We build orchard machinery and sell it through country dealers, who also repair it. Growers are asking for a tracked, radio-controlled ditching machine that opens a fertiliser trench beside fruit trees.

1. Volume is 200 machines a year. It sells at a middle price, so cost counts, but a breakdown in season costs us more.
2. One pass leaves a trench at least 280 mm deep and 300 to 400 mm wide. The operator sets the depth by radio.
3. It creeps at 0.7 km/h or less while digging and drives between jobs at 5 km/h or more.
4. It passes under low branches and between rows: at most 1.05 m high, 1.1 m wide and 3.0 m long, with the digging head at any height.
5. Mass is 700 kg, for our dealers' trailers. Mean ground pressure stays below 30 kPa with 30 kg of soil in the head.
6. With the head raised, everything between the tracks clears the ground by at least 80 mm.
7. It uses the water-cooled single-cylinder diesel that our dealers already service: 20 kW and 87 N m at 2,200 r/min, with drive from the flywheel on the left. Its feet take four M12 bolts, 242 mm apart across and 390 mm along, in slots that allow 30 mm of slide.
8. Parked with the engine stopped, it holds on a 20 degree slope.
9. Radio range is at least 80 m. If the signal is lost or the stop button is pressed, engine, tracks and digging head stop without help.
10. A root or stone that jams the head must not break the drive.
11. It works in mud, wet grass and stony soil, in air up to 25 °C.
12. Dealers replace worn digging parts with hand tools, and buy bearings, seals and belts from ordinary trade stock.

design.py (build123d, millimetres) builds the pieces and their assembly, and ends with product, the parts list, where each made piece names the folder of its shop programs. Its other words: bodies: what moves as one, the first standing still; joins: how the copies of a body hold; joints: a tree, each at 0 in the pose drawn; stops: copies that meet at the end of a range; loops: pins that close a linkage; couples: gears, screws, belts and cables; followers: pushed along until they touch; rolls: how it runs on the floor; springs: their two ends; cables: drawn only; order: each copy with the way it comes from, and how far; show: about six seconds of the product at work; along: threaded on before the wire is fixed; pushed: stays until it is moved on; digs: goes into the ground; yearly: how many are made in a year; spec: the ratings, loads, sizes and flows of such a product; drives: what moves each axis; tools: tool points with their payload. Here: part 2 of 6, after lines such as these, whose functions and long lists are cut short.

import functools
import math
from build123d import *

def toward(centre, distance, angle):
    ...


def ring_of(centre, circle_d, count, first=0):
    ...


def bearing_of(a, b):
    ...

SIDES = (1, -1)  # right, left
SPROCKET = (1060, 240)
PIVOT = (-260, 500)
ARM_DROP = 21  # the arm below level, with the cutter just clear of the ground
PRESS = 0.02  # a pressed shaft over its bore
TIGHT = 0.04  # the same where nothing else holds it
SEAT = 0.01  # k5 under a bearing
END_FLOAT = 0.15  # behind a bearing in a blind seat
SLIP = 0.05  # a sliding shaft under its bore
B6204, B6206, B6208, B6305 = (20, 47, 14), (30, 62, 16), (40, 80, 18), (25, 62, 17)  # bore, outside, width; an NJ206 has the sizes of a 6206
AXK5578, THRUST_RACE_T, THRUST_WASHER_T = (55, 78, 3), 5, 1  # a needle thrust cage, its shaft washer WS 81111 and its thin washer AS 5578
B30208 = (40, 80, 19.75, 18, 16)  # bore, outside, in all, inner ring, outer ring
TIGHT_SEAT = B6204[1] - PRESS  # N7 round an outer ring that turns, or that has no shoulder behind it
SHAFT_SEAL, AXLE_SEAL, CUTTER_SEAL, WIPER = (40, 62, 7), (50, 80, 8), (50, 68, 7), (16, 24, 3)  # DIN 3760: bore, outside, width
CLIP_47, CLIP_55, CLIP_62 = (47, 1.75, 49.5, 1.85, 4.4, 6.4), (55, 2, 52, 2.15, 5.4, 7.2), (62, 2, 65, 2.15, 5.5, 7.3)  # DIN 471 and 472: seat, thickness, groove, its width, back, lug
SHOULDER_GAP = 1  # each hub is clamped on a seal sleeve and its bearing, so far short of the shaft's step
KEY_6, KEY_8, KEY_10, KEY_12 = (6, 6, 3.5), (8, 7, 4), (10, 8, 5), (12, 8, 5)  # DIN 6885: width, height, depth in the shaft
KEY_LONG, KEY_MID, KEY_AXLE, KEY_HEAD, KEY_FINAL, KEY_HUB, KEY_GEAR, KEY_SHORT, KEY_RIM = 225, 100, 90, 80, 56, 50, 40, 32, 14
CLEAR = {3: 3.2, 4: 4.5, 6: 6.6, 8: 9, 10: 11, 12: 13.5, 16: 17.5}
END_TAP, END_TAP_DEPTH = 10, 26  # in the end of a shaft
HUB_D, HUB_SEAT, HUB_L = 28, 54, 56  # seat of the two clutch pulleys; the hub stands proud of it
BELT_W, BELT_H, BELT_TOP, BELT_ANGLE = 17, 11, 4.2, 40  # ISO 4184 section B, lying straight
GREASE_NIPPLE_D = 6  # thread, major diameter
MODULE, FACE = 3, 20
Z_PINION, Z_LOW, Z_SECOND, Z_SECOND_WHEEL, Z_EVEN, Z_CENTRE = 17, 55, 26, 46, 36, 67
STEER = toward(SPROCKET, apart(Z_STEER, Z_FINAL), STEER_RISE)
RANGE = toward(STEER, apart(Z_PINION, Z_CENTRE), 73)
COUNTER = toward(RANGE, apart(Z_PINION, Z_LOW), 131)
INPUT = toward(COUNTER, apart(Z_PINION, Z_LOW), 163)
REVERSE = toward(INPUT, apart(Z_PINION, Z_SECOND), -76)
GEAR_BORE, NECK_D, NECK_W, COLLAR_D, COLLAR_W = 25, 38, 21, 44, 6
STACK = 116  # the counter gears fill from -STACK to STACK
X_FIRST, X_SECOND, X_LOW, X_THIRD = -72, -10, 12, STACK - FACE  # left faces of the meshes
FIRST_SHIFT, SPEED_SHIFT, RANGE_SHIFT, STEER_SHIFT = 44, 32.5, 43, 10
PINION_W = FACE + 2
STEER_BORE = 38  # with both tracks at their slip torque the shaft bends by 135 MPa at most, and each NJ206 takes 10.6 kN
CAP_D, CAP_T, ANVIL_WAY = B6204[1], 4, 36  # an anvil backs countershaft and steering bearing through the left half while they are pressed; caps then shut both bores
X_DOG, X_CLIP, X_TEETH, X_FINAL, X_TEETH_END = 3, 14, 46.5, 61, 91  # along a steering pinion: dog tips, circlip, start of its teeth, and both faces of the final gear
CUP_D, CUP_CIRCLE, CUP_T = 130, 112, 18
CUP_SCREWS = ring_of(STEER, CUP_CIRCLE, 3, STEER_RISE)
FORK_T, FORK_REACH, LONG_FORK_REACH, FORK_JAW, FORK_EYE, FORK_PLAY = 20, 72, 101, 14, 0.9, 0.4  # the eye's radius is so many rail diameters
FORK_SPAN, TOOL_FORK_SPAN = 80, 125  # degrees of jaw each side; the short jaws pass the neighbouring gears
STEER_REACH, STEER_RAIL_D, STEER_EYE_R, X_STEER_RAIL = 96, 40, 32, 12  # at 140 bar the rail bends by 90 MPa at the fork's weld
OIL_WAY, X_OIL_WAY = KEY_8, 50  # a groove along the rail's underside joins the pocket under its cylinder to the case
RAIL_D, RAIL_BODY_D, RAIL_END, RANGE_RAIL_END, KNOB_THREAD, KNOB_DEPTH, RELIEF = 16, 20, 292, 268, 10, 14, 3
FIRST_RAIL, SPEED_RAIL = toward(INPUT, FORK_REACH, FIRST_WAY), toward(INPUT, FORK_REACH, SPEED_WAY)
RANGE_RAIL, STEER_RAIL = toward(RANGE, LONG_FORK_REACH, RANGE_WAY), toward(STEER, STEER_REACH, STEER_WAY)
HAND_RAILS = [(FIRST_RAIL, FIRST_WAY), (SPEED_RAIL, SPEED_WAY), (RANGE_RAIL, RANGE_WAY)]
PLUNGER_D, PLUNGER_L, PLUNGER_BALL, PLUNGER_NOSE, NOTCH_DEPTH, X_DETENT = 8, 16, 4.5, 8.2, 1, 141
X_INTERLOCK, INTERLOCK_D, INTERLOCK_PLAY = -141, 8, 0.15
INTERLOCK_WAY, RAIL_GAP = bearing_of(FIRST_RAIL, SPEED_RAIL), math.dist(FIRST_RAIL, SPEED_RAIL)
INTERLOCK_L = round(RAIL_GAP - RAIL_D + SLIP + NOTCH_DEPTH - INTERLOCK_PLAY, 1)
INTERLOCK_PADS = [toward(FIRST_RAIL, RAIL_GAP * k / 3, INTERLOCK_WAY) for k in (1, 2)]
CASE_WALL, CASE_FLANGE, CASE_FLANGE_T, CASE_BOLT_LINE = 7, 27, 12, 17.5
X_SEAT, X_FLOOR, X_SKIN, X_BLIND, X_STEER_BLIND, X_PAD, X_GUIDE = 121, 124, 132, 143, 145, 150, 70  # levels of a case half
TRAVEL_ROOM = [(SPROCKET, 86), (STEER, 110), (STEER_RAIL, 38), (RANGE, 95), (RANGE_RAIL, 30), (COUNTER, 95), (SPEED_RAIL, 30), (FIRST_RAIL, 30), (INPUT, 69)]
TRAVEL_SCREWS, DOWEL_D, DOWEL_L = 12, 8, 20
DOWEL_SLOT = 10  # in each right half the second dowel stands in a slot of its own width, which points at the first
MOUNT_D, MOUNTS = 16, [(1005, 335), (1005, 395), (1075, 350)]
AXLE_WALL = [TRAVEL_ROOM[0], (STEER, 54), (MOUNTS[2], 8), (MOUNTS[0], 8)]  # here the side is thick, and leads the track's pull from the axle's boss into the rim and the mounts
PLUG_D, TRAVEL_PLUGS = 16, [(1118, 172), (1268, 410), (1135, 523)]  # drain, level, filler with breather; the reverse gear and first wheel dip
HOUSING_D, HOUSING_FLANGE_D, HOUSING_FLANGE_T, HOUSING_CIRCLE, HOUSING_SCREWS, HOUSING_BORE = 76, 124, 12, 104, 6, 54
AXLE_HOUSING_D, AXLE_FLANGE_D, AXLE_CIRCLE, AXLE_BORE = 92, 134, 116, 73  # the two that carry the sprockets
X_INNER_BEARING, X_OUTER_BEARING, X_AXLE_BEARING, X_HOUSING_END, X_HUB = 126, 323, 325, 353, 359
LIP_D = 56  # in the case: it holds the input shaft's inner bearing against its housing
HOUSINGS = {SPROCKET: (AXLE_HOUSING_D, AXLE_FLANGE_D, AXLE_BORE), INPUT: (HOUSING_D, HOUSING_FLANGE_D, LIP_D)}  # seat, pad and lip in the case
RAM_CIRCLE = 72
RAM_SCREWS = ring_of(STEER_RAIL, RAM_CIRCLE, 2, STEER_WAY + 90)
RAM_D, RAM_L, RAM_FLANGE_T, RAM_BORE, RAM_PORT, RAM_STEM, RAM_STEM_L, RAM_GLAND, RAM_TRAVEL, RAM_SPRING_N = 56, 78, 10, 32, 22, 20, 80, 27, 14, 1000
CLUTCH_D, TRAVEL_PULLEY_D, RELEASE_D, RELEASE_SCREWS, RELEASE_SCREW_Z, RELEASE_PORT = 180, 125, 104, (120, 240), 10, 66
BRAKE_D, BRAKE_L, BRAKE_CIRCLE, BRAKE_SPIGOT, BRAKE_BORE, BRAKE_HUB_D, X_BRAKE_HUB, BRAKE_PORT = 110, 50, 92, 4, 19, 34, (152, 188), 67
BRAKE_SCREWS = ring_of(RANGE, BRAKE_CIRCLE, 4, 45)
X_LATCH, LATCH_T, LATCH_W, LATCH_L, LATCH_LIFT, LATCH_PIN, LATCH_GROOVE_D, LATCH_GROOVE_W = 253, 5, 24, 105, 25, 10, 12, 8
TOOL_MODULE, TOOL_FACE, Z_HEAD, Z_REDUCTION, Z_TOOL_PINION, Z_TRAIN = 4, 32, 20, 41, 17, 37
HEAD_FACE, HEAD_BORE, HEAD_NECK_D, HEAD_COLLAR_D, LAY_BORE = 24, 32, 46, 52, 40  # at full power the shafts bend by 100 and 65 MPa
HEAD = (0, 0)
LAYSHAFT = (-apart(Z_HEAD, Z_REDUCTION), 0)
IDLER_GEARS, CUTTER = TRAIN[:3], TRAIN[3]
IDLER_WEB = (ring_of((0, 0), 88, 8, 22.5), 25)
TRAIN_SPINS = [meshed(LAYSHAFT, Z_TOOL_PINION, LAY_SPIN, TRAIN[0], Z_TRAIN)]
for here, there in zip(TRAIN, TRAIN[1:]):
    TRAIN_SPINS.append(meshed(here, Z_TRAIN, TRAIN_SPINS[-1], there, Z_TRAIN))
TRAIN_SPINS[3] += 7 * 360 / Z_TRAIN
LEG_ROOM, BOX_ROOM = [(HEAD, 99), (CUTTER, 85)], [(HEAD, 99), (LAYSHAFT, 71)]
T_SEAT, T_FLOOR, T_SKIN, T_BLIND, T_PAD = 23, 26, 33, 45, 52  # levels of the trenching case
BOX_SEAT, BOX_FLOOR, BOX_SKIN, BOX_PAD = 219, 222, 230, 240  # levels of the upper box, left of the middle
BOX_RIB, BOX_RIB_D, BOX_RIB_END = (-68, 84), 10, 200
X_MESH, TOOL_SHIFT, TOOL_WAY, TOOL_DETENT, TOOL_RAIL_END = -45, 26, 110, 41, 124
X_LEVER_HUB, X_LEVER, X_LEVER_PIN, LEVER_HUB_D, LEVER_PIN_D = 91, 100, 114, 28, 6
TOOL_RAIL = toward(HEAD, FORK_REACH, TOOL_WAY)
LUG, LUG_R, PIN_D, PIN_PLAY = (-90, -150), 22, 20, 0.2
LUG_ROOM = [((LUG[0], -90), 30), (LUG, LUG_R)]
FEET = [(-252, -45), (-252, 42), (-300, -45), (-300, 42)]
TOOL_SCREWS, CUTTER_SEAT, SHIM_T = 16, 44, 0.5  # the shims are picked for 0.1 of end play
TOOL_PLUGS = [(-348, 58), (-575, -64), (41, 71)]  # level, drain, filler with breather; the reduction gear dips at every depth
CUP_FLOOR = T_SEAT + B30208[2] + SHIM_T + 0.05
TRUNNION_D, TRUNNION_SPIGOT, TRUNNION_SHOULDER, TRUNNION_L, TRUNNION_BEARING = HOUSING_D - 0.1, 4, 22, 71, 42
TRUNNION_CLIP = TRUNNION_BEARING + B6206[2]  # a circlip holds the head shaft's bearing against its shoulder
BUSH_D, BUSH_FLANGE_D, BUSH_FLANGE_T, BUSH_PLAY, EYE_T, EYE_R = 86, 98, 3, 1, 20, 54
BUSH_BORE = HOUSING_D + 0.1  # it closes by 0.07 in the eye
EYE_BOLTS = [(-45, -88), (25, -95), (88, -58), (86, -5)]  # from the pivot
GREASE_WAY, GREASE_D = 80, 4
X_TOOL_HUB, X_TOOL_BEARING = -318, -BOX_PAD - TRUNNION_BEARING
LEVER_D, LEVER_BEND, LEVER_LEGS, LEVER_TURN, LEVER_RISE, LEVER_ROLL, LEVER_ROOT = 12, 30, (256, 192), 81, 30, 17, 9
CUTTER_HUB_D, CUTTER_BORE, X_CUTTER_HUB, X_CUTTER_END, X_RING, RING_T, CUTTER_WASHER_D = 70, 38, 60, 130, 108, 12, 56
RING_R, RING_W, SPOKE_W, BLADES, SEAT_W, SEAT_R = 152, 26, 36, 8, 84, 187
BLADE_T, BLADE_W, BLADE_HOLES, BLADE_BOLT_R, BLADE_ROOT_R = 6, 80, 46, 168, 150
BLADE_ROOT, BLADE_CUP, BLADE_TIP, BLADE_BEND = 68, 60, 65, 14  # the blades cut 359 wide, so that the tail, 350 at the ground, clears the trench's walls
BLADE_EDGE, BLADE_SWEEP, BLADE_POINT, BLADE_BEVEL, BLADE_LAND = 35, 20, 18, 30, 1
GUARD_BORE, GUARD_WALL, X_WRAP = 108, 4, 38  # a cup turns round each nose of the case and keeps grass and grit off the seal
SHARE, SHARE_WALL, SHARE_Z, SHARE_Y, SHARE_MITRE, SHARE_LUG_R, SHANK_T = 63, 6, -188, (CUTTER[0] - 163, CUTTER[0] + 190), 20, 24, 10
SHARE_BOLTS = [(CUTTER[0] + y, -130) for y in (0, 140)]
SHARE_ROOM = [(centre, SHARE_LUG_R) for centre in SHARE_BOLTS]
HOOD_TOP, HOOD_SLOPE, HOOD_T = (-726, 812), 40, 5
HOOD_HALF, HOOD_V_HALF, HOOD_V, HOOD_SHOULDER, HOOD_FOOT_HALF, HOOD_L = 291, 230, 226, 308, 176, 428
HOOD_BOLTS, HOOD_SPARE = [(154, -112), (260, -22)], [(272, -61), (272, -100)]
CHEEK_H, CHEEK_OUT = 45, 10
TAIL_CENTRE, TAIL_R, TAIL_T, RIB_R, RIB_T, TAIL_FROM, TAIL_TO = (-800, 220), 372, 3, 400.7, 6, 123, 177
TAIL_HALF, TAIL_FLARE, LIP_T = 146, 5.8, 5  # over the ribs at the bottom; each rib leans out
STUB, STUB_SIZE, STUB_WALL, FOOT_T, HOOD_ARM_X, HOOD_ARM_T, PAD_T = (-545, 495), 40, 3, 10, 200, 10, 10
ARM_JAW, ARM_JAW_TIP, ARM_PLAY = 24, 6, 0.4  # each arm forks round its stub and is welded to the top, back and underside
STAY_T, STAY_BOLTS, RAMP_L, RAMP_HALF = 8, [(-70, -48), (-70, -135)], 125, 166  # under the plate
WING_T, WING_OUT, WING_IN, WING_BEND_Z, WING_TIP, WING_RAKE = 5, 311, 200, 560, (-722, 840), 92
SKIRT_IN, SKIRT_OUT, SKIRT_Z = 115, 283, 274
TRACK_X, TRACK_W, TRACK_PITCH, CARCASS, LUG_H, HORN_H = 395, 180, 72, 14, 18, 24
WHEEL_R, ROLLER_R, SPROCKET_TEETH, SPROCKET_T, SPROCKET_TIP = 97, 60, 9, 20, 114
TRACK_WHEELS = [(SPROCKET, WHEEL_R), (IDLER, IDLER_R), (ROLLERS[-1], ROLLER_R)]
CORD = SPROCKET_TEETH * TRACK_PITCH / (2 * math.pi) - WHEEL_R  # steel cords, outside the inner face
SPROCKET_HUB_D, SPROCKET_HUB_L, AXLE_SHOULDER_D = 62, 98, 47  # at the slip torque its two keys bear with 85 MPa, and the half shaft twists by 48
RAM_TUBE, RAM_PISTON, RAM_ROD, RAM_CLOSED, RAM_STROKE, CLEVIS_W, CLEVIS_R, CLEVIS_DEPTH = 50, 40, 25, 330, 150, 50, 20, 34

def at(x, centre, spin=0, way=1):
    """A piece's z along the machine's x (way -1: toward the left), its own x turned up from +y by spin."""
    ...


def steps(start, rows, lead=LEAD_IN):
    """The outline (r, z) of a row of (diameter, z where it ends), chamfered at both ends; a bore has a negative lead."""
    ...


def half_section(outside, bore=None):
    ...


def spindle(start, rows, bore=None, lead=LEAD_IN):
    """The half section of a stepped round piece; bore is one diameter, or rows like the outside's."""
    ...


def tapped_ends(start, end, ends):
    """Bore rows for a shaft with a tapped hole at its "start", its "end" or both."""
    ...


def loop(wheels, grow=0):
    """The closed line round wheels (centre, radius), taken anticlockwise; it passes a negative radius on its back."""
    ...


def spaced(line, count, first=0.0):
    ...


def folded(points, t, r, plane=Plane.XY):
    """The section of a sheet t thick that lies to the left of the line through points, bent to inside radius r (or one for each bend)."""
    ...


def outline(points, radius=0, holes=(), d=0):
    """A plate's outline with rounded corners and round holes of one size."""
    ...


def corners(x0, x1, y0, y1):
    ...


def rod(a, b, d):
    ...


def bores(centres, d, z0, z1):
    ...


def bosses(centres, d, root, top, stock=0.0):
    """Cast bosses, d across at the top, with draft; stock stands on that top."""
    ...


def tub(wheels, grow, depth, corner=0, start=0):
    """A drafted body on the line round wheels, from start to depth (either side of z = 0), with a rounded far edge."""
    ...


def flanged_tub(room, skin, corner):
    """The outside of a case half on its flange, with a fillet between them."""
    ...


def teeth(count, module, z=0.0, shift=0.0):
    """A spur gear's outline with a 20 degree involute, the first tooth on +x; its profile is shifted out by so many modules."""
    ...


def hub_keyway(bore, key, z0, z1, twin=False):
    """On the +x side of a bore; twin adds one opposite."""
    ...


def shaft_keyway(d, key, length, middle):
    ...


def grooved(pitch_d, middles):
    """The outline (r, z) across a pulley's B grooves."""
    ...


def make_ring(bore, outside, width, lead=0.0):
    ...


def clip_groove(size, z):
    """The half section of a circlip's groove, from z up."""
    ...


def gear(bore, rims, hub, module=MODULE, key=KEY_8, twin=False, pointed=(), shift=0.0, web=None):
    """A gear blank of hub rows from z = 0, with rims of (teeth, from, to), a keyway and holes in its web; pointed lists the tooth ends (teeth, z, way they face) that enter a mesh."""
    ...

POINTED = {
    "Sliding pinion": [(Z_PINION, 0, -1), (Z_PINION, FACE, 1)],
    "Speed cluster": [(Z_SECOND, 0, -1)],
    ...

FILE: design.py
def shaft(start, rows, keyways=(), ends=()):
    """A stepped shaft whose z is the machine's x, with keyways of (diameter, key, length, middle) and tapped ends."""
    with BuildPart() as bar:
        revolve(spindle(start, rows, tapped_ends(start, rows[-1][1], ends) if ends else None), Axis.Z)
        for keyway in keyways:
            add(shaft_keyway(*keyway), mode=Mode.SUBTRACT)
    return bar.part


SMALL_JOURNAL, BIG_JOURNAL, GEAR_SEAT, HUB_FIT, SHOULDER_D = B6204[0] + SEAT, B6206[0] + SEAT, GEAR_BORE - SLIP, HUB_D - 0.03, 36
X_JOURNAL_END, X_INNER_SHOULDER = X_SEAT + B6204[2], X_INNER_BEARING + B6206[2]
X_HUB_KEY, X_RANGE_KEY = X_HUB + HUB_SEAT / 2, X_LOW + 4 + KEY_MID / 2
COUNTER_KEYWAYS = [(GEAR_BORE, KEY_8, KEY_LONG, 0)]
INPUT_KEYWAYS = [(HUB_D, KEY_8, KEY_HUB, -X_HUB_KEY), *COUNTER_KEYWAYS]
X_BRAKE_KEY, X_HUB_STEP = 1 - sum(X_BRAKE_HUB) / 2, X_HUB - SHOULDER_GAP
RANGE_KEYWAYS = [(GEAR_BORE, KEY_8, KEY_MID, X_RANGE_KEY), (BRAKE_BORE, KEY_6, KEY_SHORT, X_BRAKE_KEY)]
X_FINAL_KEY, X_AXLE_KEY = X_FINAL + 5 + KEY_FINAL / 2, X_HUB + 3 + KEY_AXLE / 2
HALF_KEYWAYS = [(B6208[0], KEY_12, KEY_FINAL, X_FINAL_KEY), (B6208[0], KEY_12, KEY_AXLE, X_AXLE_KEY)]


def make_input_shaft():
    rows = [(HUB_FIT, -X_HUB_STEP), (BIG_JOURNAL, -X_OUTER_BEARING), (SHOULDER_D, -X_INNER_SHOULDER), (BIG_JOURNAL, -STACK), (GEAR_SEAT, X_SEAT), (SMALL_JOURNAL, X_JOURNAL_END)]
    return shaft(-X_HUB - HUB_SEAT, rows, INPUT_KEYWAYS, ["start"])


def make_countershaft():
    return shaft(-X_JOURNAL_END, [(SMALL_JOURNAL, -STACK), (GEAR_SEAT, STACK), (SMALL_JOURNAL, X_JOURNAL_END)], COUNTER_KEYWAYS)


def make_range_shaft():
    rows = [(BRAKE_BORE - 0.03, -X_JOURNAL_END), (SMALL_JOURNAL, -X_SEAT), (28, X_LOW), (GEAR_SEAT, X_SEAT), (SMALL_JOURNAL, X_JOURNAL_END)]
    with BuildPart() as bar:
        add(shaft(-X_BRAKE_HUB[1], rows, RANGE_KEYWAYS))
        extrude(teeth(Z_PINION, MODULE, -PINION_W / 2), PINION_W, dir=(0, 0, 1))
    return bar.part


def make_steering_shaft():
    """One diameter between its journals; the centre gear's seat rises from it by a lead-in at each end."""
    end, running, seat = X_SEAT + B6206[2], (STEER_BORE - SLIP) / 2, (STEER_BORE + TIGHT) / 2
    half = [*steps(-end, [(BIG_JOURNAL, -X_SEAT), (2 * running, 0)])[:-2], (running, -FACE / 2), (seat, 2 - FACE / 2)]
    with BuildPart() as bar:
        revolve(half_section(half + [(r, -z) for r, z in half[::-1]]), Axis.Z)
    return bar.part


def make_half_shaft():
    """Each end has one diameter for its bearing and its hub, so that no step lies beside a keyway."""
    journal = B6208[0] + SEAT
    rows = [(journal, X_INNER_BEARING + B6208[2]), (AXLE_SHOULDER_D, X_AXLE_BEARING), (journal, X_HUB + SPROCKET_HUB_L - 2)]
    with BuildPart() as bar:
        add(shaft(X_FINAL + 2, rows, HALF_KEYWAYS, ["start", "end"]))
        add([shaft_keyway(*keyway).rotate(Axis.Z, 180) for keyway in HALF_KEYWAYS], mode=Mode.SUBTRACT)
    return bar.part


def make_seal_sleeve():
    """Between a bearing's inner ring and its hub; the seal runs on it."""
    return make_ring(B6206[0] + SLIP, SHAFT_SEAL[0], X_HUB - X_OUTER_BEARING - B6206[2], 0.5)


def make_axle_sleeve():
    return make_ring(B6208[0] + SLIP, AXLE_SEAL[0], X_HUB - X_AXLE_BEARING - B6208[2], 0.5)


def make_reverse_pin():
    head = -STACK + FACE + 0.3
    return shaft(-X_JOURNAL_END - 2, [(B6204[0] + TIGHT, -X_SEAT), (B6204[0] - SLIP, head), (28, head + 4)])


def make_fork(reach=FORK_REACH, span=FORK_SPAN, neck=NECK_D):
    throat, jaw = neck / 2 + FORK_PLAY, neck / 2 + FORK_JAW
    with BuildPart() as fork:
        with BuildSketch():
            add(Face(loop([((0, 0), jaw), ((reach, 0), FORK_EYE * RAIL_BODY_D)])))
            Circle(throat, mode=Mode.SUBTRACT)
            add(outline(corners(-jaw, throat * math.cos(math.radians(span)), -jaw - 1, jaw + 1)), mode=Mode.SUBTRACT)
            add(outline(corners(-jaw, 0, -throat, throat)), mode=Mode.SUBTRACT)
            with Locations((reach, 0)):
                Circle(RAIL_BODY_D / 2 + 0.12, mode=Mode.SUBTRACT)
        extrude(amount=FORK_T)
    return fork.part


def make_steering_fork():
    """Its jaws close to a ring, which backs the thrust bearing all round."""
    with BuildPart() as fork:
        with BuildSketch():
            add(Face(loop([((0, 0), AXK5578[1] / 2), ((STEER_REACH, 0), STEER_EYE_R)])))
            Circle(AXK5578[0] / 2 + 2 * FORK_PLAY, mode=Mode.SUBTRACT)
            with Locations((STEER_REACH, 0)):
                Circle(STEER_RAIL_D / 2 + 0.12, mode=Mode.SUBTRACT)
        extrude(amount=FORK_T)
    return fork.part


def make_tool_fork():
    return make_fork(span=TOOL_FORK_SPAN, neck=HEAD_NECK_D)


def threaded_end(shoulder):
    return [(KNOB_THREAD - 2.2, shoulder + RELIEF), (KNOB_THREAD, shoulder + KNOB_DEPTH)]


def rail(start, left, right, end, notches, knob=True, gates=()):
    """A shift rail: its body between left and right stops on the case, a detent drops into the notches and a latch into the gates."""
    r = (RAIL_D - SLIP) / 2
    points = steps(start, [(2 * r, left), (RAIL_BODY_D, right), (2 * r, end)] + threaded_end(end) * knob)
    for z in notches:
        k = next(i for i, p in enumerate(points) if p[1] > z)
        points[k:k] = [(r, z - 2), (r - NOTCH_DEPTH, z - 1), (r - NOTCH_DEPTH, z + 1), (r, z + 2)]
    for z in gates:
        k, low, high = next(i for i, p in enumerate(points) if p[1] > z), z - LATCH_GROOVE_W / 2, z + LATCH_GROOVE_W / 2
        points[k:k] = [(r, low), (LATCH_GROOVE_D / 2, low), (LATCH_GROOVE_D / 2, high), (r, high)]
    with BuildPart() as bar:
        revolve(half_section(points), Axis.Z)
    return bar.part


def make_first_rail():
    return rail(-X_PAD - 2, FIRST_SHIFT - X_SEAT, X_SEAT, RAIL_END, [X_INTERLOCK + FIRST_SHIFT / 2] + [X_DETENT + FIRST_SHIFT * f for f in (0, 0.5, 1)])


def make_speed_rail():
    return rail(-X_PAD - 35, SPEED_SHIFT - X_SEAT, X_SEAT - SPEED_SHIFT, RAIL_END, [X_INTERLOCK] + [X_DETENT + SPEED_SHIFT * f for f in (-1, 0, 1)])


def make_range_rail():
    return rail(-X_PAD - 45, -X_SEAT, X_SEAT - RANGE_SHIFT, RANGE_RAIL_END, [X_DETENT - RANGE_SHIFT, X_DETENT], gates=[X_LATCH - RANGE_SHIFT, X_LATCH])


def make_range_latch():
    with BuildPart() as latch:
        with BuildSketch():
            with Locations((LATCH_L / 2, 0)):
                SlotCenterToCenter(LATCH_L, LATCH_W)
            Circle(LATCH_PIN / 2 + 0.15, mode=Mode.SUBTRACT)
        extrude(amount=LATCH_T / 2, both=True)
    return latch.part


def make_interlock_pin():
    d = INTERLOCK_D - 0.1
    with BuildPart() as pin:
        revolve(spindle(0, [(d, INTERLOCK_L)], lead=d / 2 - 0.8), Axis.Z)
    return pin.part


OIL_WAY_L = X_PAD + OIL_WAY[0] - X_OIL_WAY  # it runs out at the rail's end
RAIL_GROOVES = [(STEER_RAIL_D, OIL_WAY, OIL_WAY_L, X_OIL_WAY + OIL_WAY_L / 2)]


def make_steering_rail():
    return shaft(X_STEER_RAIL, [(STEER_RAIL_D - SLIP, X_PAD)], RAIL_GROOVES, ["end"])


def make_steering_ram():
    inside = [(STEER_RAIL_D + 1, RAM_TRAVEL + 1), (RAM_STEM + 0.1, RAM_GLAND), (RAM_BORE, RAM_GLAND + 10 + RAM_TRAVEL), (RAM_STEM + 0.1, RAM_L)]
    with BuildPart() as ram:
        with BuildSketch():
            SlotOverall(RAM_CIRCLE + 20, RAM_D)
        extrude(amount=RAM_FLANGE_T)
        revolve(spindle(0, [(RAM_D, RAM_L)]), Axis.Z)
        add(rod((0, 0, RAM_PORT), (0, RAM_D / 2 + 12, RAM_PORT), 14))  # hose port
        revolve(spindle(0, inside, lead=0), Axis.Z, mode=Mode.SUBTRACT)
        add(bores(ring_of((0, 0), RAM_CIRCLE, 2), CLEAR[8], 0, RAM_FLANGE_T), mode=Mode.SUBTRACT)
    return ram.part


def make_steering_ram_rod():
    """Hollow: a screw through it draws it onto the rail, which the fork keeps from turning."""
    with BuildPart() as piston:
        revolve(spindle(0, [(RAM_STEM, RAM_GLAND), (RAM_BORE - 0.1, RAM_GLAND + 10), (RAM_STEM, RAM_STEM_L)], CLEAR[END_TAP], 0), Axis.Z)
    return piston.part


def make_parking_brake():
    with BuildPart() as brake:
        revolve(spindle(-BRAKE_SPIGOT, [(LIP_D - SLIP, 0), (BRAKE_D, BRAKE_L)], [(BRAKE_HUB_D + 0.2, X_BRAKE_HUB[1] - X_PAD + 1), (0, BRAKE_L)]), Axis.Z)
        add(rod((BRAKE_D / 2 - 2, 0, BRAKE_L / 2), (BRAKE_PORT, 0, BRAKE_L / 2), 14))  # hose port
        add(bores(ring_of((0, 0), BRAKE_CIRCLE, 4, 45), CLEAR[8], 0, BRAKE_L), mode=Mode.SUBTRACT)
    return brake.part


def make_brake_hub():
    length = X_BRAKE_HUB[1] - X_BRAKE_HUB[0]
    with BuildPart() as hub:
        revolve(spindle(0, [(BRAKE_HUB_D, length)], BRAKE_BORE), Axis.Z)
        add(hub_keyway(BRAKE_BORE, KEY_6, 0, length), mode=Mode.SUBTRACT)
    return hub.part


def flange_holes(circle=HOUSING_CIRCLE):
    return bores(ring_of((0, 0), circle, HOUSING_SCREWS, 30), CLEAR[8], 0, HOUSING_FLANGE_T)


def bearing_housing(d, flange_d, circle, bore, size, outer_bearing):
    start, end = X_INNER_BEARING - X_PAD, X_HOUSING_END - X_PAD
    with BuildPart() as housing:
        rows = [(d - SLIP, 0), (flange_d, HOUSING_FLANGE_T), (d, end)]
        revolve(spindle(start, rows, [(size[1], start + size[2]), (bore, outer_bearing - X_PAD), (size[1], end)]), Axis.Z)
        add(flange_holes(circle), mode=Mode.SUBTRACT)
    return housing.part


def make_axle_housing():
    return bearing_housing(AXLE_HOUSING_D, AXLE_FLANGE_D, AXLE_CIRCLE, AXLE_BORE, B6208, X_AXLE_BEARING)


def make_input_housing():
    """It lies above the oil: its outer bearing is sealed, and the room between that and the lip seal is packed with grease."""
    return bearing_housing(HOUSING_D, HOUSING_FLANGE_D, HOUSING_CIRCLE, HOUSING_BORE, B6206, X_OUTER_BEARING)


def housing_screws(centre):
    return ring_of(centre, AXLE_CIRCLE if centre == SPROCKET else HOUSING_CIRCLE, HOUSING_SCREWS, 30)


def travel_joint():
    """Screws and dowels in the flange between the two halves."""
    line = loop(TRAVEL_ROOM, CASE_BOLT_LINE)
    return spaced(line, TRAVEL_SCREWS), spaced(line, 2, 0.25)


def dowel_seats(side, dowels):
    """The left half holds both dowels; the right one is located by the first and clocked by the second."""
    if side < 0:
        return bores(dowels, DOWEL_D, 0, -CASE_FLANGE_T)
    with BuildPart() as seats:
        with BuildSketch():
            with Locations(dowels[0]):
                Circle(DOWEL_D / 2)
            with Locations(dowels[1]):
                SlotOverall(DOWEL_SLOT, DOWEL_D, rotation=bearing_of(*dowels))
        extrude(amount=CASE_FLANGE_T)
    return list(seats.solids())


def travel_features(side):
    """Centres of a half's bearing housings, blind 6204 seats and oil plugs."""
    blind = [COUNTER, RANGE]
    return ([SPROCKET], blind + [INPUT], TRAVEL_PLUGS) if side > 0 else ([SPROCKET, INPUT], blind, [])


def travel_outside(side, stock=0.0):
    """A case half's outer shape, with stock on the pads that are machined; its x, y, z are the machine's y, z, x."""
    housings, blind, plugs = travel_features(side)
    rails, skin, pad = [c for c, _ in HAND_RAILS], side * (X_SKIN - 4), side * X_PAD
    with BuildPart() as case:
        add([flanged_tub(TRAVEL_ROOM, side * X_SKIN, 10), tub(AXLE_WALL, CASE_WALL, side * X_BLIND, 10)])
        for centres, d in (*[([c], HOUSINGS[c][1]) for c in housings], (rails + MOUNTS + INTERLOCK_PADS * (side < 0), 36), ([STEER_RAIL], RAM_D + 4), (plugs + RAM_SCREWS, 28), *[([RANGE], BRAKE_D)] * (side < 0)):
            add(bosses(centres, d, skin, pad, stock))
        add(bosses(blind, 64, skin, side * X_BLIND) + bosses([STEER], 96, skin, side * X_STEER_BLIND) + bosses(CUP_SCREWS, 20, skin, side * X_BLIND) + bosses([REVERSE] * (side < 0), 40, skin, side * X_BLIND))
    return case.part


def travel_cavity(side, stock=0.0):
    (housings, blind, _), floor, seat = travel_features(side), side * (X_FLOOR + 1), side * X_SEAT
    with BuildPart() as core:
        add(tub(TRAVEL_ROOM, 0, side * X_FLOOR, 4))
        add(bosses(blind, 62, floor, seat, stock) + bosses([STEER], CUP_D, floor, seat, stock) + bosses([REVERSE] * (side < 0), 38, floor, seat, stock), mode=Mode.SUBTRACT)
        add([boss for c in housings for boss in bosses([c], HOUSINGS[c][0] + 10, floor, seat)], mode=Mode.SUBTRACT)
        add(bosses([c for c, _ in HAND_RAILS], 30, floor, seat) + bosses([STEER_RAIL], STEER_RAIL_D + 14, floor, side * X_GUIDE), mode=Mode.SUBTRACT)
    return core.part


def detent_hole(x, centre, way):
    return rod((*toward(centre, 4, way), x), (*toward(centre, 24, way), x), PLUNGER_D)


def make_travel_case(side):
    housings, blind, plugs = travel_features(side)
    screws, dowels = travel_joint()
    inner, outer, seat, rails = side * (X_GUIDE - 1), side * X_PAD, side * X_SEAT, [c for c, _ in HAND_RAILS]
    with BuildPart() as case:
        add(travel_outside(side))
        add(travel_cavity(side), mode=Mode.SUBTRACT)
        cuts = [cut for c in housings for cut in bores([c], HOUSINGS[c][0], side * (X_INNER_BEARING - END_FLOAT), outer) + bores([c], HOUSINGS[c][2], seat, outer)]
        cuts += bores(rails, RAIL_D, inner, outer) + bores(rails, WIPER[1], side * (X_PAD - WIPER[2]), outer) + bores([STEER_RAIL], STEER_RAIL_D, inner, outer) + bores(plugs, PLUG_D, seat, outer)
        if side < 0:
            cuts += bores([RANGE], 36, seat, outer) + bores([RANGE], LIP_D, BRAKE_SPIGOT + 0.5 - X_PAD, outer) + bores(BRAKE_SCREWS, 8, seat, outer)
            cuts += bores([STEER], CAP_D, seat, outer) + bores([COUNTER], ANVIL_WAY, seat, outer) + bores([COUNTER], CAP_D, CAP_T - X_BLIND, outer)
        cuts += bores(blind, B6204[1], seat, side * (X_JOURNAL_END + END_FLOAT)) + bores(blind, 36, seat, side * (X_JOURNAL_END + 1.5))
        cuts += bores([p for c in housings for p in housing_screws(c)] + RAM_SCREWS, 8, seat, outer) + bores(MOUNTS, MOUNT_D, seat, outer)
        cuts += bores([STEER], B6206[1], seat, side * (X_SEAT + B6206[2] + END_FLOAT)) + bores([STEER], 46, seat, side * (X_SEAT + B6206[2] + 1.5))
        cuts += bores(CUP_SCREWS, 8, seat, side * X_BLIND) + bores([REVERSE] * (side < 0), B6204[0], seat, outer)
        cuts += bores(screws, CLEAR[8] if side > 0 else 8, 0, side * CASE_FLANGE_T) + dowel_seats(side, dowels)
        cuts += [detent_hole(X_DETENT, c, way) for c, way in HAND_RAILS if side > 0]
        cuts += [rod((*toward(FIRST_RAIL, -24, INTERLOCK_WAY), X_INTERLOCK), (*SPEED_RAIL, X_INTERLOCK), INTERLOCK_D)] * (side < 0)
        add(cuts, mode=Mode.SUBTRACT)
    return case.part


def make_clutch_pulley(pitch_d, middles):
    rim, start, end = pitch_d / 2 + BELT_TOP, middles[0] - 11, middles[-1] + 11
    outside = [(32, 0), (32, start), (rim, start), *grooved(pitch_d, middles), (rim, end), (rim - 18, end), (rim - 24, end + 12)]
    with BuildPart() as clutch:
        revolve(half_section(outside, steps(0, [(HUB_D, HUB_L), (52, end + 12)], 0)), Axis.Z)
        add(hub_keyway(HUB_D, KEY_8, 0, HUB_L), mode=Mode.SUBTRACT)
    return clutch.part


def release_holes():
    """Inner and outer end of each set screw's hole in the clutch's collar."""
    return [[(*toward((0, 0), d / 2, way), RELEASE_SCREW_Z) for d in (HOUSING_D - 2, RELEASE_D)] for way in RELEASE_SCREWS]


def make_clutch_release(length):
    with BuildPart() as release:
        revolve(spindle(0, [(RELEASE_D, 2 * RELEASE_SCREW_Z), (92, length)], HOUSING_D + SLIP), Axis.Z)
        add(rod((45, 0, RELEASE_SCREW_Z), (RELEASE_PORT, 0, RELEASE_SCREW_Z), 14))  # hose port
        add([rod(*ends, 8) for ends in release_holes()], mode=Mode.SUBTRACT)
    return release.part


# ---- Tool transmission ----
ARM = Pos(0, *PIVOT) * Rot(ARM_DROP, 0, 0)
HOOD = Pos(0, *HOOD_TOP) * Rot(HOOD_SLOPE, 0, 0)


def from_arm(point):
    return toward(PIVOT, math.hypot(*point), bearing_of(HEAD, point) + ARM_DROP)


def from_hood(along, off=0.0):
    return toward(toward(HOOD_TOP, along, HOOD_SLOPE), off, HOOD_SLOPE + 90)


def tool_joint():
    line = loop(LEG_ROOM, CASE_BOLT_LINE)
    return spaced(line, TOOL_SCREWS, 0.5), spaced(line, 2, 0.125)


def tool_outside(side, stock=0.0):
    """The outer shape of a half of the trenching case; the left one carries the upper box."""
    skin, pad = side * (T_SKIN - 3), side * T_PAD
    with BuildPart() as case:
        add([flanged_tub(LEG_ROOM, side * T_SKIN, 8), tub(LUG_ROOM, 0, side * CASE_FLANGE_T), tub(SHARE_ROOM, 0, side * CASE_FLANGE_T)])
        add(bosses(IDLER_GEARS, 76, skin, side * T_BLIND) + bosses(FEET, 26, skin, pad, stock) + bosses([CUTTER], 102, skin, pad, stock))
        if side > 0:
            pads = ((HEAD, HOUSING_FLANGE_D), (TOOL_RAIL, 36), *[(centre, 30) for centre in TOOL_PLUGS])
            add([boss for centre, d in pads for boss in bosses([centre], d, skin, pad, stock)] + bosses([LAYSHAFT], 76, skin, T_BLIND))
        else:
            add(tub(BOX_ROOM, CASE_WALL, -BOX_SKIN, 24, -CASE_FLANGE_T))
            add(bosses([BOX_RIB], BOX_RIB_D, -T_FLOOR, -BOX_RIB_END))
            pads = ((HEAD, HOUSING_FLANGE_D, 12), (LAYSHAFT, 66, 20), (TOOL_RAIL, 34, 16))
            add([boss for centre, d, sunk in pads for boss in bosses([centre], d, sunk - BOX_SKIN, -BOX_PAD, stock)])
    return case.part


def tool_cavity(side, stock=0.0):
    floor, seat = side * (T_FLOOR + 1), side * T_SEAT
    with BuildPart() as core:
        add(tub(LEG_ROOM, 0, side * T_FLOOR, 4))
        add(bosses(IDLER_GEARS, 74, floor, seat, stock) + bosses([CUTTER], 100, floor, seat, stock), mode=Mode.SUBTRACT)
        if side > 0:
            add(bosses([HEAD, LAYSHAFT], 74, floor, seat, stock) + bosses([TOOL_RAIL], 30, floor, seat, stock), mode=Mode.SUBTRACT)
        else:
            add(tub(BOX_ROOM, 0, -BOX_FLOOR, 17, -10))
            add(bosses([TOOL_RAIL], 28, -BOX_FLOOR - 1, -BOX_SEAT) + bosses([LAYSHAFT], 64, -BOX_FLOOR - 1, -BOX_SEAT), mode=Mode.SUBTRACT)
    return core.part

def make_tool_case(side):
    screws, dowels = tool_joint()
    seat, pad, flange = side * T_SEAT, side * T_PAD, side * CASE_FLANGE_T
    blind = IDLER_GEARS + [LAYSHAFT] * (side > 0)
    with BuildPart() as case:
        add(tool_outside(side))
        add(tool_cavity(side), mode=Mode.SUBTRACT)
        cuts = bores(blind, B6206[1], seat, side * (T_SEAT + B6206[2] + END_FLOAT)) + bores(blind, 46, seat, side * (T_SEAT + B6206[2] + 1))
        cuts += bores([CUTTER], B30208[1], seat, side * CUP_FLOOR) + bores([CUTTER], CUTTER_SEAL[1], seat, pad) + bores(FEET, 10, seat, pad) + bores(SHARE_BOLTS, CLEAR[12], 0, flange)
        cuts += bores(screws, CLEAR[8] if side > 0 else 8, 0, flange) + dowel_seats(side, dowels) + bores([LUG], PIN_D + PIN_PLAY, 0, side * T_SEAT)
        if side > 0:
            cuts += bores([HEAD], B6305[1], seat, T_SEAT + B6305[2] + END_FLOAT) + bores([HEAD], 46, seat, T_SEAT + B6305[2] + 1) + bores([HEAD], HOUSING_D, pad - TRUNNION_SPIGOT - 0.5, pad)
            cuts += bores(housing_screws(HEAD), 8, seat, pad) + bores([TOOL_RAIL], RAIL_D, seat, pad) + bores(TOOL_PLUGS, PLUG_D, seat, pad) + [detent_hole(TOOL_DETENT, TOOL_RAIL, TOOL_WAY)]
            cuts += bores([TOOL_RAIL], WIPER[1], pad - WIPER[2], pad)
        else:
            inside = 12 - BOX_SEAT
            cuts += bores([HEAD], HOUSING_D, inside, -BOX_PAD) + bores([LAYSHAFT], TIGHT_SEAT, inside, -BOX_PAD) + bores(housing_screws(HEAD), 8, inside, -BOX_PAD) + bores([TOOL_RAIL], RAIL_D, inside, -BOX_PAD)
            cuts += bores([TOOL_RAIL], WIPER[1], WIPER[2] - BOX_PAD, -BOX_PAD) + bores([LAYSHAFT], CLIP_47[2], X_LAY_BEARING, X_LAY_BEARING - CLIP_47[3])
        add(cuts, mode=Mode.SUBTRACT)
    return case.part


X_LAY_BEARING, X_WHEEL_HUB = -BOX_SEAT - B6204[2], -30  # a circlip lies behind the bearing, under the cap
X_TOOL_STOP = X_MESH - HEAD_FACE - NECK_W - COLLAR_W - TOOL_SHIFT
X_TOOL_KEY, X_WHEEL_KEY, X_TOOL_HUB_KEY = X_TOOL_STOP + 4 + KEY_HEAD / 2, X_WHEEL_HUB - 20, X_TOOL_HUB - HUB_SEAT / 2
X_CUTTER_KEY = X_CUTTER_HUB + 28
HEAD_KEYWAYS = [(HUB_D, KEY_8, KEY_HUB, X_TOOL_HUB_KEY), (HEAD_BORE, KEY_10, KEY_HEAD, X_TOOL_KEY)]
LAY_KEYWAYS = [(LAY_BORE, KEY_12, KEY_SHORT, X_WHEEL_KEY)]
CUTTER_KEYWAYS = [(CUTTER_SEAT, KEY_12, KEY_GEAR, 0)] + [(CUTTER_BORE, KEY_10, KEY_HUB, side * X_CUTTER_KEY) for side in SIDES]


def make_head_shaft():
    rows = [(HUB_FIT, X_TOOL_HUB + SHOULDER_GAP), (BIG_JOURNAL, X_TOOL_BEARING), (SHOULDER_D, X_TOOL_STOP), (HEAD_BORE - SLIP, T_SEAT), (B6305[0] + SEAT, T_SEAT + B6305[2])]
    return shaft(X_TOOL_HUB - HUB_SEAT, rows, HEAD_KEYWAYS, ["start"])


def make_layshaft():
    rows = [(SMALL_JOURNAL, X_LAY_BEARING + B6204[2]), (28, 16 - BOX_FLOOR), (LAY_BORE - 0.5, X_MESH - HEAD_FACE), (LAY_BORE + TIGHT, X_WHEEL_HUB)]
    rows += [(48, T_SEAT - 3), (38, T_SEAT), (BIG_JOURNAL, T_SEAT + B6206[2])]
    with BuildPart() as bar:
        add(shaft(X_LAY_BEARING, rows, LAY_KEYWAYS))
        extrude(teeth(Z_TOOL_PINION, TOOL_MODULE, -TOOL_FACE / 2 - 2), TOOL_FACE + 4, dir=(0, 0, 1))
    return bar.part


def make_head_pinion():
    hub = [(HEAD_NECK_D, HEAD_FACE + NECK_W), (HEAD_COLLAR_D, HEAD_FACE + NECK_W + COLLAR_W)]
    return gear(HEAD_BORE, [(Z_HEAD, 0, HEAD_FACE)], hub, key=KEY_10, pointed=POINTED["Head pinion"])


def make_reduction_gear():
    return gear(LAY_BORE, [(Z_REDUCTION, 0, HEAD_FACE)], [(64, X_WHEEL_HUB - X_MESH + HEAD_FACE)], key=KEY_12, pointed=POINTED["Reduction gear"])


def make_train_gear(bore, hub, key, web=None):
    rim = T_SEAT - TOOL_FACE / 2
    return gear(bore, [(Z_TRAIN, rim, rim + TOOL_FACE)], [(hub, 2 * T_SEAT)], TOOL_MODULE, key, twin=True, web=web)


def make_idler_gear():
    return make_train_gear(B6206[0], 39, None, IDLER_WEB)


def make_cutter_gear():
    return make_train_gear(CUTTER_SEAT, 56, KEY_12)


def make_idler_shaft():
    return shaft(-T_SEAT - B6206[2], [(B6206[0] + PRESS, T_SEAT + B6206[2])])


def make_cutter_shaft():
    """The gear's press fit alone carries twice the engine's torque; gear and hubs have two keys each."""
    end, step, journal, hub = X_CUTTER_END - 2, X_CUTTER_HUB - SHOULDER_GAP, B30208[0] + SEAT, CUTTER_BORE - 0.03
    rows = [(hub, -step), (journal, -T_SEAT), (CUTTER_SEAT + TIGHT, T_SEAT), (journal, step), (hub, end)]
    with BuildPart() as bar:
        add(shaft(-end, rows, CUTTER_KEYWAYS, ["start", "end"]))
        add([shaft_keyway(*keyway).rotate(Axis.Z, 180) for keyway in CUTTER_KEYWAYS], mode=Mode.SUBTRACT)
    return bar.part


def tool_rail_blank():
    return rail(-BOX_PAD - 2, TOOL_SHIFT - BOX_SEAT, T_SEAT, TOOL_RAIL_END, [TOOL_DETENT, TOOL_DETENT + TOOL_SHIFT], knob=False)


def make_tool_rail():
    with BuildPart() as bar:
        add(tool_rail_blank())
        add(lever_pin_hole(), mode=Mode.SUBTRACT)
    return bar.part


def lever_pin_hole():
    return rod((0, -LEVER_HUB_D, X_LEVER_PIN), (0, LEVER_HUB_D, X_LEVER_PIN), LEVER_PIN_D)


def make_lever_hub():
    with BuildPart() as hub:
        revolve(spindle(X_LEVER_HUB, [(LEVER_HUB_D, TOOL_RAIL_END)], RAIL_D), Axis.Z)
        add([rod((0, 0, X_LEVER), (LEVER_HUB_D, 0, X_LEVER), LEVER_D + 0.2), lever_pin_hole()], mode=Mode.SUBTRACT)
    return hub.part


def lever_points():
    knee = (LEVER_LEGS[0], 0)
    return [(LEVER_ROOT, 0), knee, toward(knee, LEVER_LEGS[1], LEVER_TURN)]


def make_tool_lever():
    with BuildPart() as lever:
        with BuildLine() as path:
            FilletPolyline(*lever_points(), radius=LEVER_BEND)
        with BuildSketch(Plane.YZ.offset(LEVER_ROOT)):
            Circle(LEVER_D / 2)
        sweep(path=path.wire())
    return lever.part


def trunnion_blank():
    rows = [(HOUSING_D - SLIP, 0), (HOUSING_FLANGE_D, HOUSING_FLANGE_T), (BUSH_D + 2, TRUNNION_SHOULDER), (TRUNNION_D, TRUNNION_L)]
    with BuildPart() as trunnion:
        revolve(spindle(-TRUNNION_SPIGOT, rows, [(HOUSING_BORE, TRUNNION_BEARING), (B6206[1] - PRESS, TRUNNION_L)]), Axis.Z)
        add(flange_holes(), mode=Mode.SUBTRACT)
    return trunnion.part


def make_trunnion():
    with BuildPart() as trunnion:
        add(trunnion_blank())
        revolve(clip_groove(CLIP_62, TRUNNION_CLIP), Axis.Z, mode=Mode.SUBTRACT)
    return trunnion.part


def make_pivot_bush():
    with BuildPart() as bush:
        revolve(spindle(-BUSH_FLANGE_T, [(BUSH_FLANGE_D, 0), (BUSH_D + 2 * TIGHT, EYE_T)], BUSH_BORE), Axis.Z)
        add(rod((0, 0, EYE_T / 2), (BUSH_D, 0, EYE_T / 2), GREASE_D), mode=Mode.SUBTRACT)
    return bush.part


def eye_blank():
    with BuildPart() as eye:
        with BuildSketch():
            add(Face(loop([(HEAD, EYE_R), *[(centre, 20) for centre in EYE_BOLTS]])))
            Circle(BUSH_D / 2, mode=Mode.SUBTRACT)
            with Locations(*EYE_BOLTS):
                Circle(CLEAR[12] / 2, mode=Mode.SUBTRACT)
        extrude(amount=EYE_T)
    return eye.part


def make_pivot_eye():
    with BuildPart() as eye:
        add(eye_blank())
        add(rod((*HEAD, EYE_T / 2), (*toward(HEAD, EYE_R + 1, GREASE_WAY), EYE_T / 2), GREASE_NIPPLE_D), mode=Mode.SUBTRACT)
    return eye.part


def make_bore_cap():
    with BuildPart() as cap:
        revolve(spindle(0, [(CAP_D, CAP_T)], [(0, 1.5), (CAP_D - 4, CAP_T)], 0), Axis.Z)
    return cap.part


def make_cylinder_pin():
    return shaft(-5, [(30, 0), (PIN_D - SLIP, CLEVIS_W + PIN_PLAY)], ends=["end"])


# ---- Cutter ----


def make_cutter_hub():
    with BuildPart() as hub:
        revolve(spindle(0, [(CUTTER_HUB_D + 8, X_RING - X_CUTTER_HUB), (CUTTER_HUB_D, X_CUTTER_END - X_CUTTER_HUB)], CUTTER_BORE), Axis.Z)
        add(hub_keyway(CUTTER_BORE, KEY_10, 0, X_CUTTER_END - X_CUTTER_HUB, twin=True), mode=Mode.SUBTRACT)
    return hub.part


X_CUTTER_SLEEVE = T_SEAT + B30208[3]


def make_cutter_sleeve():
    return make_ring(B30208[0] + SLIP, CUTTER_SEAL[0], X_CUTTER_HUB - GUARD_WALL - X_CUTTER_SLEEVE, 0.5)


def make_wrap_guard():
    depth = X_CUTTER_HUB - X_WRAP
    with BuildPart() as guard:
        revolve(spindle(0, [(GUARD_BORE + 2 * GUARD_WALL, depth)], [(GUARD_BORE, depth - GUARD_WALL), (B30208[0] + 0.1, depth)], 0.5), Axis.Z)
    return guard.part


def make_share():
    """An angle bar with its corner on the z axis; its sole lies level at full depth."""
    slope = math.tan(math.radians(SHARE_MITRE))
    section = [(0, 0), (SHARE, 0), (SHARE, SHARE_WALL), (SHARE_WALL, SHARE_WALL), (SHARE_WALL, SHARE), (0, SHARE)]
    with BuildPart() as share:
        extrude(Plane.XY.offset(-SHARE) * outline(section), SHARE_Y[1] - SHARE_Y[0] + SHARE)
        split(bisect_by=Plane((0, 0, 0), z_dir=(slope, slope, 1)))
    return share.part


def make_share_shank():
    (rear, z), (front, _) = SHARE_BOLTS
    foot = SHARE_Z + SHARE_WALL * math.sqrt(2) + CASE_FLANGE_T + SHANK_T
    return plate([(SHARE_Y[0] + 40, foot), (front + 50, foot), (front + 20, z + 17), (rear - 50, z + 17), (SHARE_Y[0] + 40, foot + 14)], SHANK_T, 3, SHARE_BOLTS, CLEAR[12])


def make_cutter_ring():
    with BuildPart() as ring:
        with BuildSketch():
            Circle(RING_R)
            Circle(RING_R - RING_W, mode=Mode.SUBTRACT)
            Rectangle(2 * RING_R - RING_W, SPOKE_W)
            Rectangle(SPOKE_W, 2 * RING_R - RING_W)
            Circle(CUTTER_HUB_D / 2 + 24)
            Circle(CUTTER_HUB_D / 2 + 0.2, mode=Mode.SUBTRACT)
            with PolarLocations(SEAT_R - 28, BLADES):
                RectangleRounded(56, SEAT_W, 6)
            with PolarLocations(BLADE_BOLT_R, BLADES):
                with GridLocations(0, BLADE_HOLES, 1, 2):
                    Circle(CLEAR[12] / 2, mode=Mode.SUBTRACT)
        extrude(amount=RING_T)
    return ring.part


def blade_line():
    """Root, bend and tip of a blade's back, with the flat of the tip lying along x."""
    cup = (-BLADE_TIP, 0)
    return [toward(cup, -BLADE_ROOT, -BLADE_CUP), cup, (0, 0)]


def blade_root():
    """Where the root's seating face lies in the blade's own frame: x outward, z away from the ring."""
    (x, z), lean = blade_line()[0], math.radians(-BLADE_CUP)
    return Plane((x, 0, z), x_dir=(math.cos(lean), 0, math.sin(lean)), z_dir=(-math.sin(lean), 0, math.cos(lean)))


def blade_edge(hand):
    """The cutting edge along the leading side of the tip, swept back from its heel to the point."""
    return (-BLADE_EDGE, hand * BLADE_W / 2), (0, hand * (BLADE_W / 2 - BLADE_SWEEP))


def blade_blank(hand):
    heel, point = blade_edge(hand)
    with BuildPart() as blade:
        extrude(folded(blade_line(), BLADE_T, BLADE_BEND, Plane.XZ), BLADE_W / 2, both=True)
        for start, end in ((heel, point), ((heel[0], -heel[1]), (0, point[1] - hand * BLADE_POINT))):
            extrude(outline([start, (1, start[1]), (1, end[1]), end]), BLADE_T, both=True, mode=Mode.SUBTRACT)
        with BuildSketch(blade_root()):
            with Locations((BLADE_BOLT_R - BLADE_ROOT_R, 0)):
                with GridLocations(0, BLADE_HOLES, 1, 2):
                    Circle(CLEAR[12] / 2)
        extrude(amount=BLADE_T + 1, both=True, mode=Mode.SUBTRACT)
    return blade.part


def make_blade(hand):
    heel, point = blade_edge(hand)
    along, top = (Vector(point) - Vector(heel)).normalized(), BLADE_T + 1
    run = (top - BLADE_LAND) / math.tan(math.radians(BLADE_BEVEL))
    with BuildPart() as blade:
        add(blade_blank(hand))
        with BuildSketch(Plane(heel, x_dir=Vector(0, 0, -hand).cross(along), z_dir=-hand * along)):
            Polygon((0, BLADE_LAND), (run, top), (-1, top), (-1, BLADE_LAND), align=None)
        extrude(amount=BLADE_W, dir=along, mode=Mode.SUBTRACT)
    return blade.part


def seat_at(side, k, outward):
    """Seat k of a cutter ring, on its outer or inner face: x outward along the spoke, z away from the face."""
    return ARM * at(side * (X_RING + RING_T * outward), CUTTER, TRAIN_SPINS[3] + 360 * k / BLADES, side if outward else -side)


def blade_seats(way):
    """The seats of the blades that are turned toward the machine's right (1) or left (-1)."""
    return [seat_at(side, k, side == way) for side in SIDES for k in range(side != way, BLADES, 2)]


# ---- Hood ----


def make_hood_plate():
    half = [(HOOD_V_HALF, 0), (HOOD_HALF, 0), (HOOD_HALF, -HOOD_SHOULDER), (HOOD_FOOT_HALF, -HOOD_L)]
    with BuildPart() as plate:
        with BuildSketch() as face:
            add(outline([(0, -HOOD_V), *half, *[(-x, y) for x, y in half[::-1]]]))
            fillet([v for v in face.vertices() if abs(v.X) > HOOD_HALF - 1 and v.Y > -1], 22)
            with Locations(*[(side * x, y) for side in SIDES for x, y in HOOD_BOLTS + HOOD_SPARE]):
                Circle(CLEAR[10] / 2, mode=Mode.SUBTRACT)
        extrude(amount=-HOOD_T)
    return plate.part


def cheek_line():
    return (HOOD_FOOT_HALF + 5, 5 - HOOD_L), (HOOD_HALF, -HOOD_SHOULDER)


def make_hood_cheek():
    length = round(math.dist(*cheek_line())) + CHEEK_OUT
    with BuildPart() as cheek:
        extrude(outline([(0, 0), (length, 0), (length - CHEEK_OUT, -CHEEK_H), (0, -CHEEK_H + 15)], 2), HOOD_T / 2, both=True)
    return cheek.part


def cheek_at(side):
    a, b = (Vector(side * x, y, -HOOD_T) for x, y in cheek_line())
    along = (b - a).normalized()
    across = along.cross(Vector(0, 0, 1))
    return HOOD * Location(Plane(a - across * side * HOOD_T / 2, x_dir=along, z_dir=across))


TAIL_FOOT_Z = toward(TAIL_CENTRE, TAIL_R, TAIL_TO)[1]


def tail_half(z):
    return TAIL_HALF + (z - TAIL_FOOT_Z) * math.tan(math.radians(TAIL_FLARE))


def make_tail_sheet():
    """Rolled about x; its straight-sided blank tapers with the ribs."""
    count = 8
    angles = [TAIL_FROM + (TAIL_TO - TAIL_FROM) * k / count for k in range(count + 1)]
    with BuildPart() as sheet:
        with BuildSketch(Plane.YZ):
            with BuildLine():
                outer, inner = (CenterArc((0, 0), r, TAIL_FROM, TAIL_TO - TAIL_FROM) for r in (TAIL_R, TAIL_R - TAIL_T))
                Line(outer @ 0, inner @ 0)
                Line(outer @ 1, inner @ 1)
            make_face()
        extrude(amount=HOOD_HALF, both=True)
        top = toward(TAIL_CENTRE, TAIL_R, angles[0])[1] + 5
        edge = [(side * tail_half(z), z - TAIL_CENTRE[1]) for side in SIDES for z in (TAIL_FOOT_Z - 5, top)[::side]]
        extrude(Plane.XZ * outline(edge), TAIL_R + 1, mode=Mode.INTERSECT)
    return sheet.part


def make_tail_rib():
    stretch = 1 / math.cos(math.radians(TAIL_FLARE))
    flat = lambda p: (p[0] - TAIL_CENTRE[0], (p[1] - TAIL_FOOT_Z) * stretch)
    arc = lambda r, a, b: [flat(toward(TAIL_CENTRE, r, a + (b - a) * f)) for f in (0, 0.5, 1)]
    foot = TAIL_TO - 0.025  # the leaning rib stands on one edge
    inner, outer = arc(TAIL_R + 0.26, TAIL_FROM, foot), arc(RIB_R, foot, HOOD_SLOPE + 90)
    under = flat(toward(toward(TAIL_CENTRE, RIB_R, HOOD_SLOPE + 90), 110, HOOD_SLOPE))
    with BuildPart() as rib:
        with BuildSketch():
            with BuildLine():
                ThreePointArc(*inner)
                Line(inner[2], outer[0])
                ThreePointArc(*outer)
                Polyline(outer[2], under, toward(under, 15, HOOD_SLOPE - 90), inner[0])
            make_face()
        extrude(amount=RIB_T / 2, both=True)
    return rib.part


def rib_at(side):
    return Pos(side * (TAIL_HALF - RIB_T / 2), TAIL_CENTRE[0], TAIL_FOOT_Z) * Rot(0, side * TAIL_FLARE, 0) * at(0, (0, 0))


def make_tail_lip():
    with BuildPart() as lip:
        extrude(outline(corners(-TAIL_HALF, TAIL_HALF, -RIB_R - 2, TAIL_T + 1 - TAIL_R), 2), -LIP_T)
    return lip.part


def make_tail_ramp():
    """It leads stones from the plate onto the tail sheet, flush with both."""
    return plate(corners(-RAMP_HALF, RAMP_HALF, 0, RAMP_L), TAIL_T)


def ramp_at():
    start = toward(TAIL_CENTRE, TAIL_R - TAIL_T, TAIL_FROM)
    gap = -HOOD_T - (HOOD.inverse() * Pos(0, *start)).position.Z
    rise = math.degrees(math.asin(gap / math.hypot(RAMP_L, TAIL_T)) - math.atan(TAIL_T / RAMP_L))
    ahead = TAIL_T * math.sin(math.radians(rise + HOOD_SLOPE + 90 - TAIL_FROM))
    return Pos(0, *toward(start, ahead, HOOD_SLOPE)) * Rot(HOOD_SLOPE + rise, 0, 0)


def make_hood_stay():
    """It stands on edge under the plate from the tail's ribs up, and laps the hood's arm; drawn along and off the plate."""
    return plate([(-110, -HOOD_T), (-385, -HOOD_T), (-385, -20), (-150, -60), (-92, -155), (-50, -155), (-50, -26), (-110, -26)], STAY_T, 3, STAY_BOLTS, CLEAR[12])


def make_hood_foot():
    stub = toward(HEAD, math.dist(PIVOT, STUB), bearing_of(PIVOT, STUB) - ARM_DROP)
    shape = [(FEET[0][0] + 22, FEET[0][1] - 22), (FEET[0][0] + 22, round(stub[1]) + 34), (FEET[2][0] - 22, round(stub[1]) + 34), (FEET[2][0] - 22, FEET[0][1] - 22)]
    with BuildPart() as foot:
        extrude(outline(shape, 12, FEET, CLEAR[10]), FOOT_T)
    return foot.part


def box_tube(size, wall, length):
    with BuildPart() as tube:
        with BuildSketch():
            RectangleRounded(size, size, 2 * wall)
            RectangleRounded(size - 2 * wall, size - 2 * wall, wall, mode=Mode.SUBTRACT)
        extrude(amount=length)
    return tube.part


STUB_L = WING_OUT - T_PAD - FOOT_T


def make_hood_stub():
    return box_tube(STUB_SIZE, STUB_WALL, STUB_L)


def make_hood_arm():
    under, gap = -HOOD_T - PAD_T, STUB_SIZE / 2
    back, tip, top, low = STUB[0] - gap, STUB[0] + gap - 2 * STUB_WALL, STUB[1] + gap, STUB[1] - gap - ARM_PLAY
    jaw = [(back, low - ARM_JAW), (tip, low - ARM_JAW_TIP), (tip, low), (back, low)]
    shape = [(tip, top), from_hood(-50, under), from_hood(-88, under), (back - 34, STUB[1] - 6), *jaw, (back, top)]
    with BuildPart() as arm:
        extrude(Pos(-STUB[0], -STUB[1]) * outline(shape, 0, [from_hood(*spot) for spot in STAY_BOLTS], CLEAR[12]), HOOD_ARM_T)
    return arm.part


def make_hood_pad():
    span = round(math.dist(*HOOD_BOLTS), 2)
    with BuildPart() as pad:
        with BuildSketch():
            with Locations((span / 2, 0)):
                SlotCenterToCenter(span, 30)
            with Locations((0, 0), (span, 0)):
                Circle(5, mode=Mode.SUBTRACT)
        extrude(amount=PAD_T)
    return pad.part


def pad_at(side):
    a, b = ((side * x, y) for x, y in HOOD_BOLTS)
    return HOOD * Pos(*a, -HOOD_T - PAD_T) * Rot(0, 0, bearing_of(a, b))


def make_wing(side):
    """A soil deflector: the skirt hangs in front of the stub tube and the pointed wing leans back to the hood."""
    y = STUB[0] + STUB_SIZE / 2
    knee = (y, WING_BEND_Z)
    slope, length = bearing_of(knee, WING_TIP), math.dist(knee, WING_TIP)
    low = STUB[1] - STUB_SIZE / 2
    skirt = [(SKIRT_IN, SKIRT_Z), (SKIRT_OUT, SKIRT_Z), (SKIRT_OUT, low), (WING_OUT, low), (WING_OUT, WING_TIP[1] + 9), (WING_IN, WING_TIP[1] + 9), (WING_IN, low + STUB_SIZE), (SKIRT_IN, low + STUB_SIZE)]
    leaning = Plane((0, *knee), x_dir=(1, 0, 0), z_dir=(0, *toward((0, 0), 1, slope + 90)))
    with BuildPart() as wing:
        extrude(folded([WING_TIP, knee, (y, SKIRT_Z)], WING_T, WING_T, Plane.YZ), WING_OUT, both=True)
        extrude(Plane.XZ * outline([(side * x, z) for x, z in skirt]), 1000, both=True, mode=Mode.INTERSECT)
        extrude(leaning * outline([(side * (WING_OUT - 8), length), (side * WING_IN, length), (side * WING_IN, length - WING_RAKE)]), 10, both=True, mode=Mode.SUBTRACT)
    return wing.part


# ---- Running gear ----


def track_links():
    """A frame at each half link of the track, on its inner face: x along the track, y inward."""
    cord = loop(TRACK_WHEELS, CORD)
    count = round(cord.length / TRACK_PITCH)
    first = WHEEL_R * 1.2 / cord.length
    frames = [Plane(cord.position_at(u), x_dir=cord.tangent_at(u)) for u in ((first + k / (2 * count)) % 1 for k in range(2 * count))]
    return [Location(frame) * Pos(0, CORD, 0) for frame in frames]
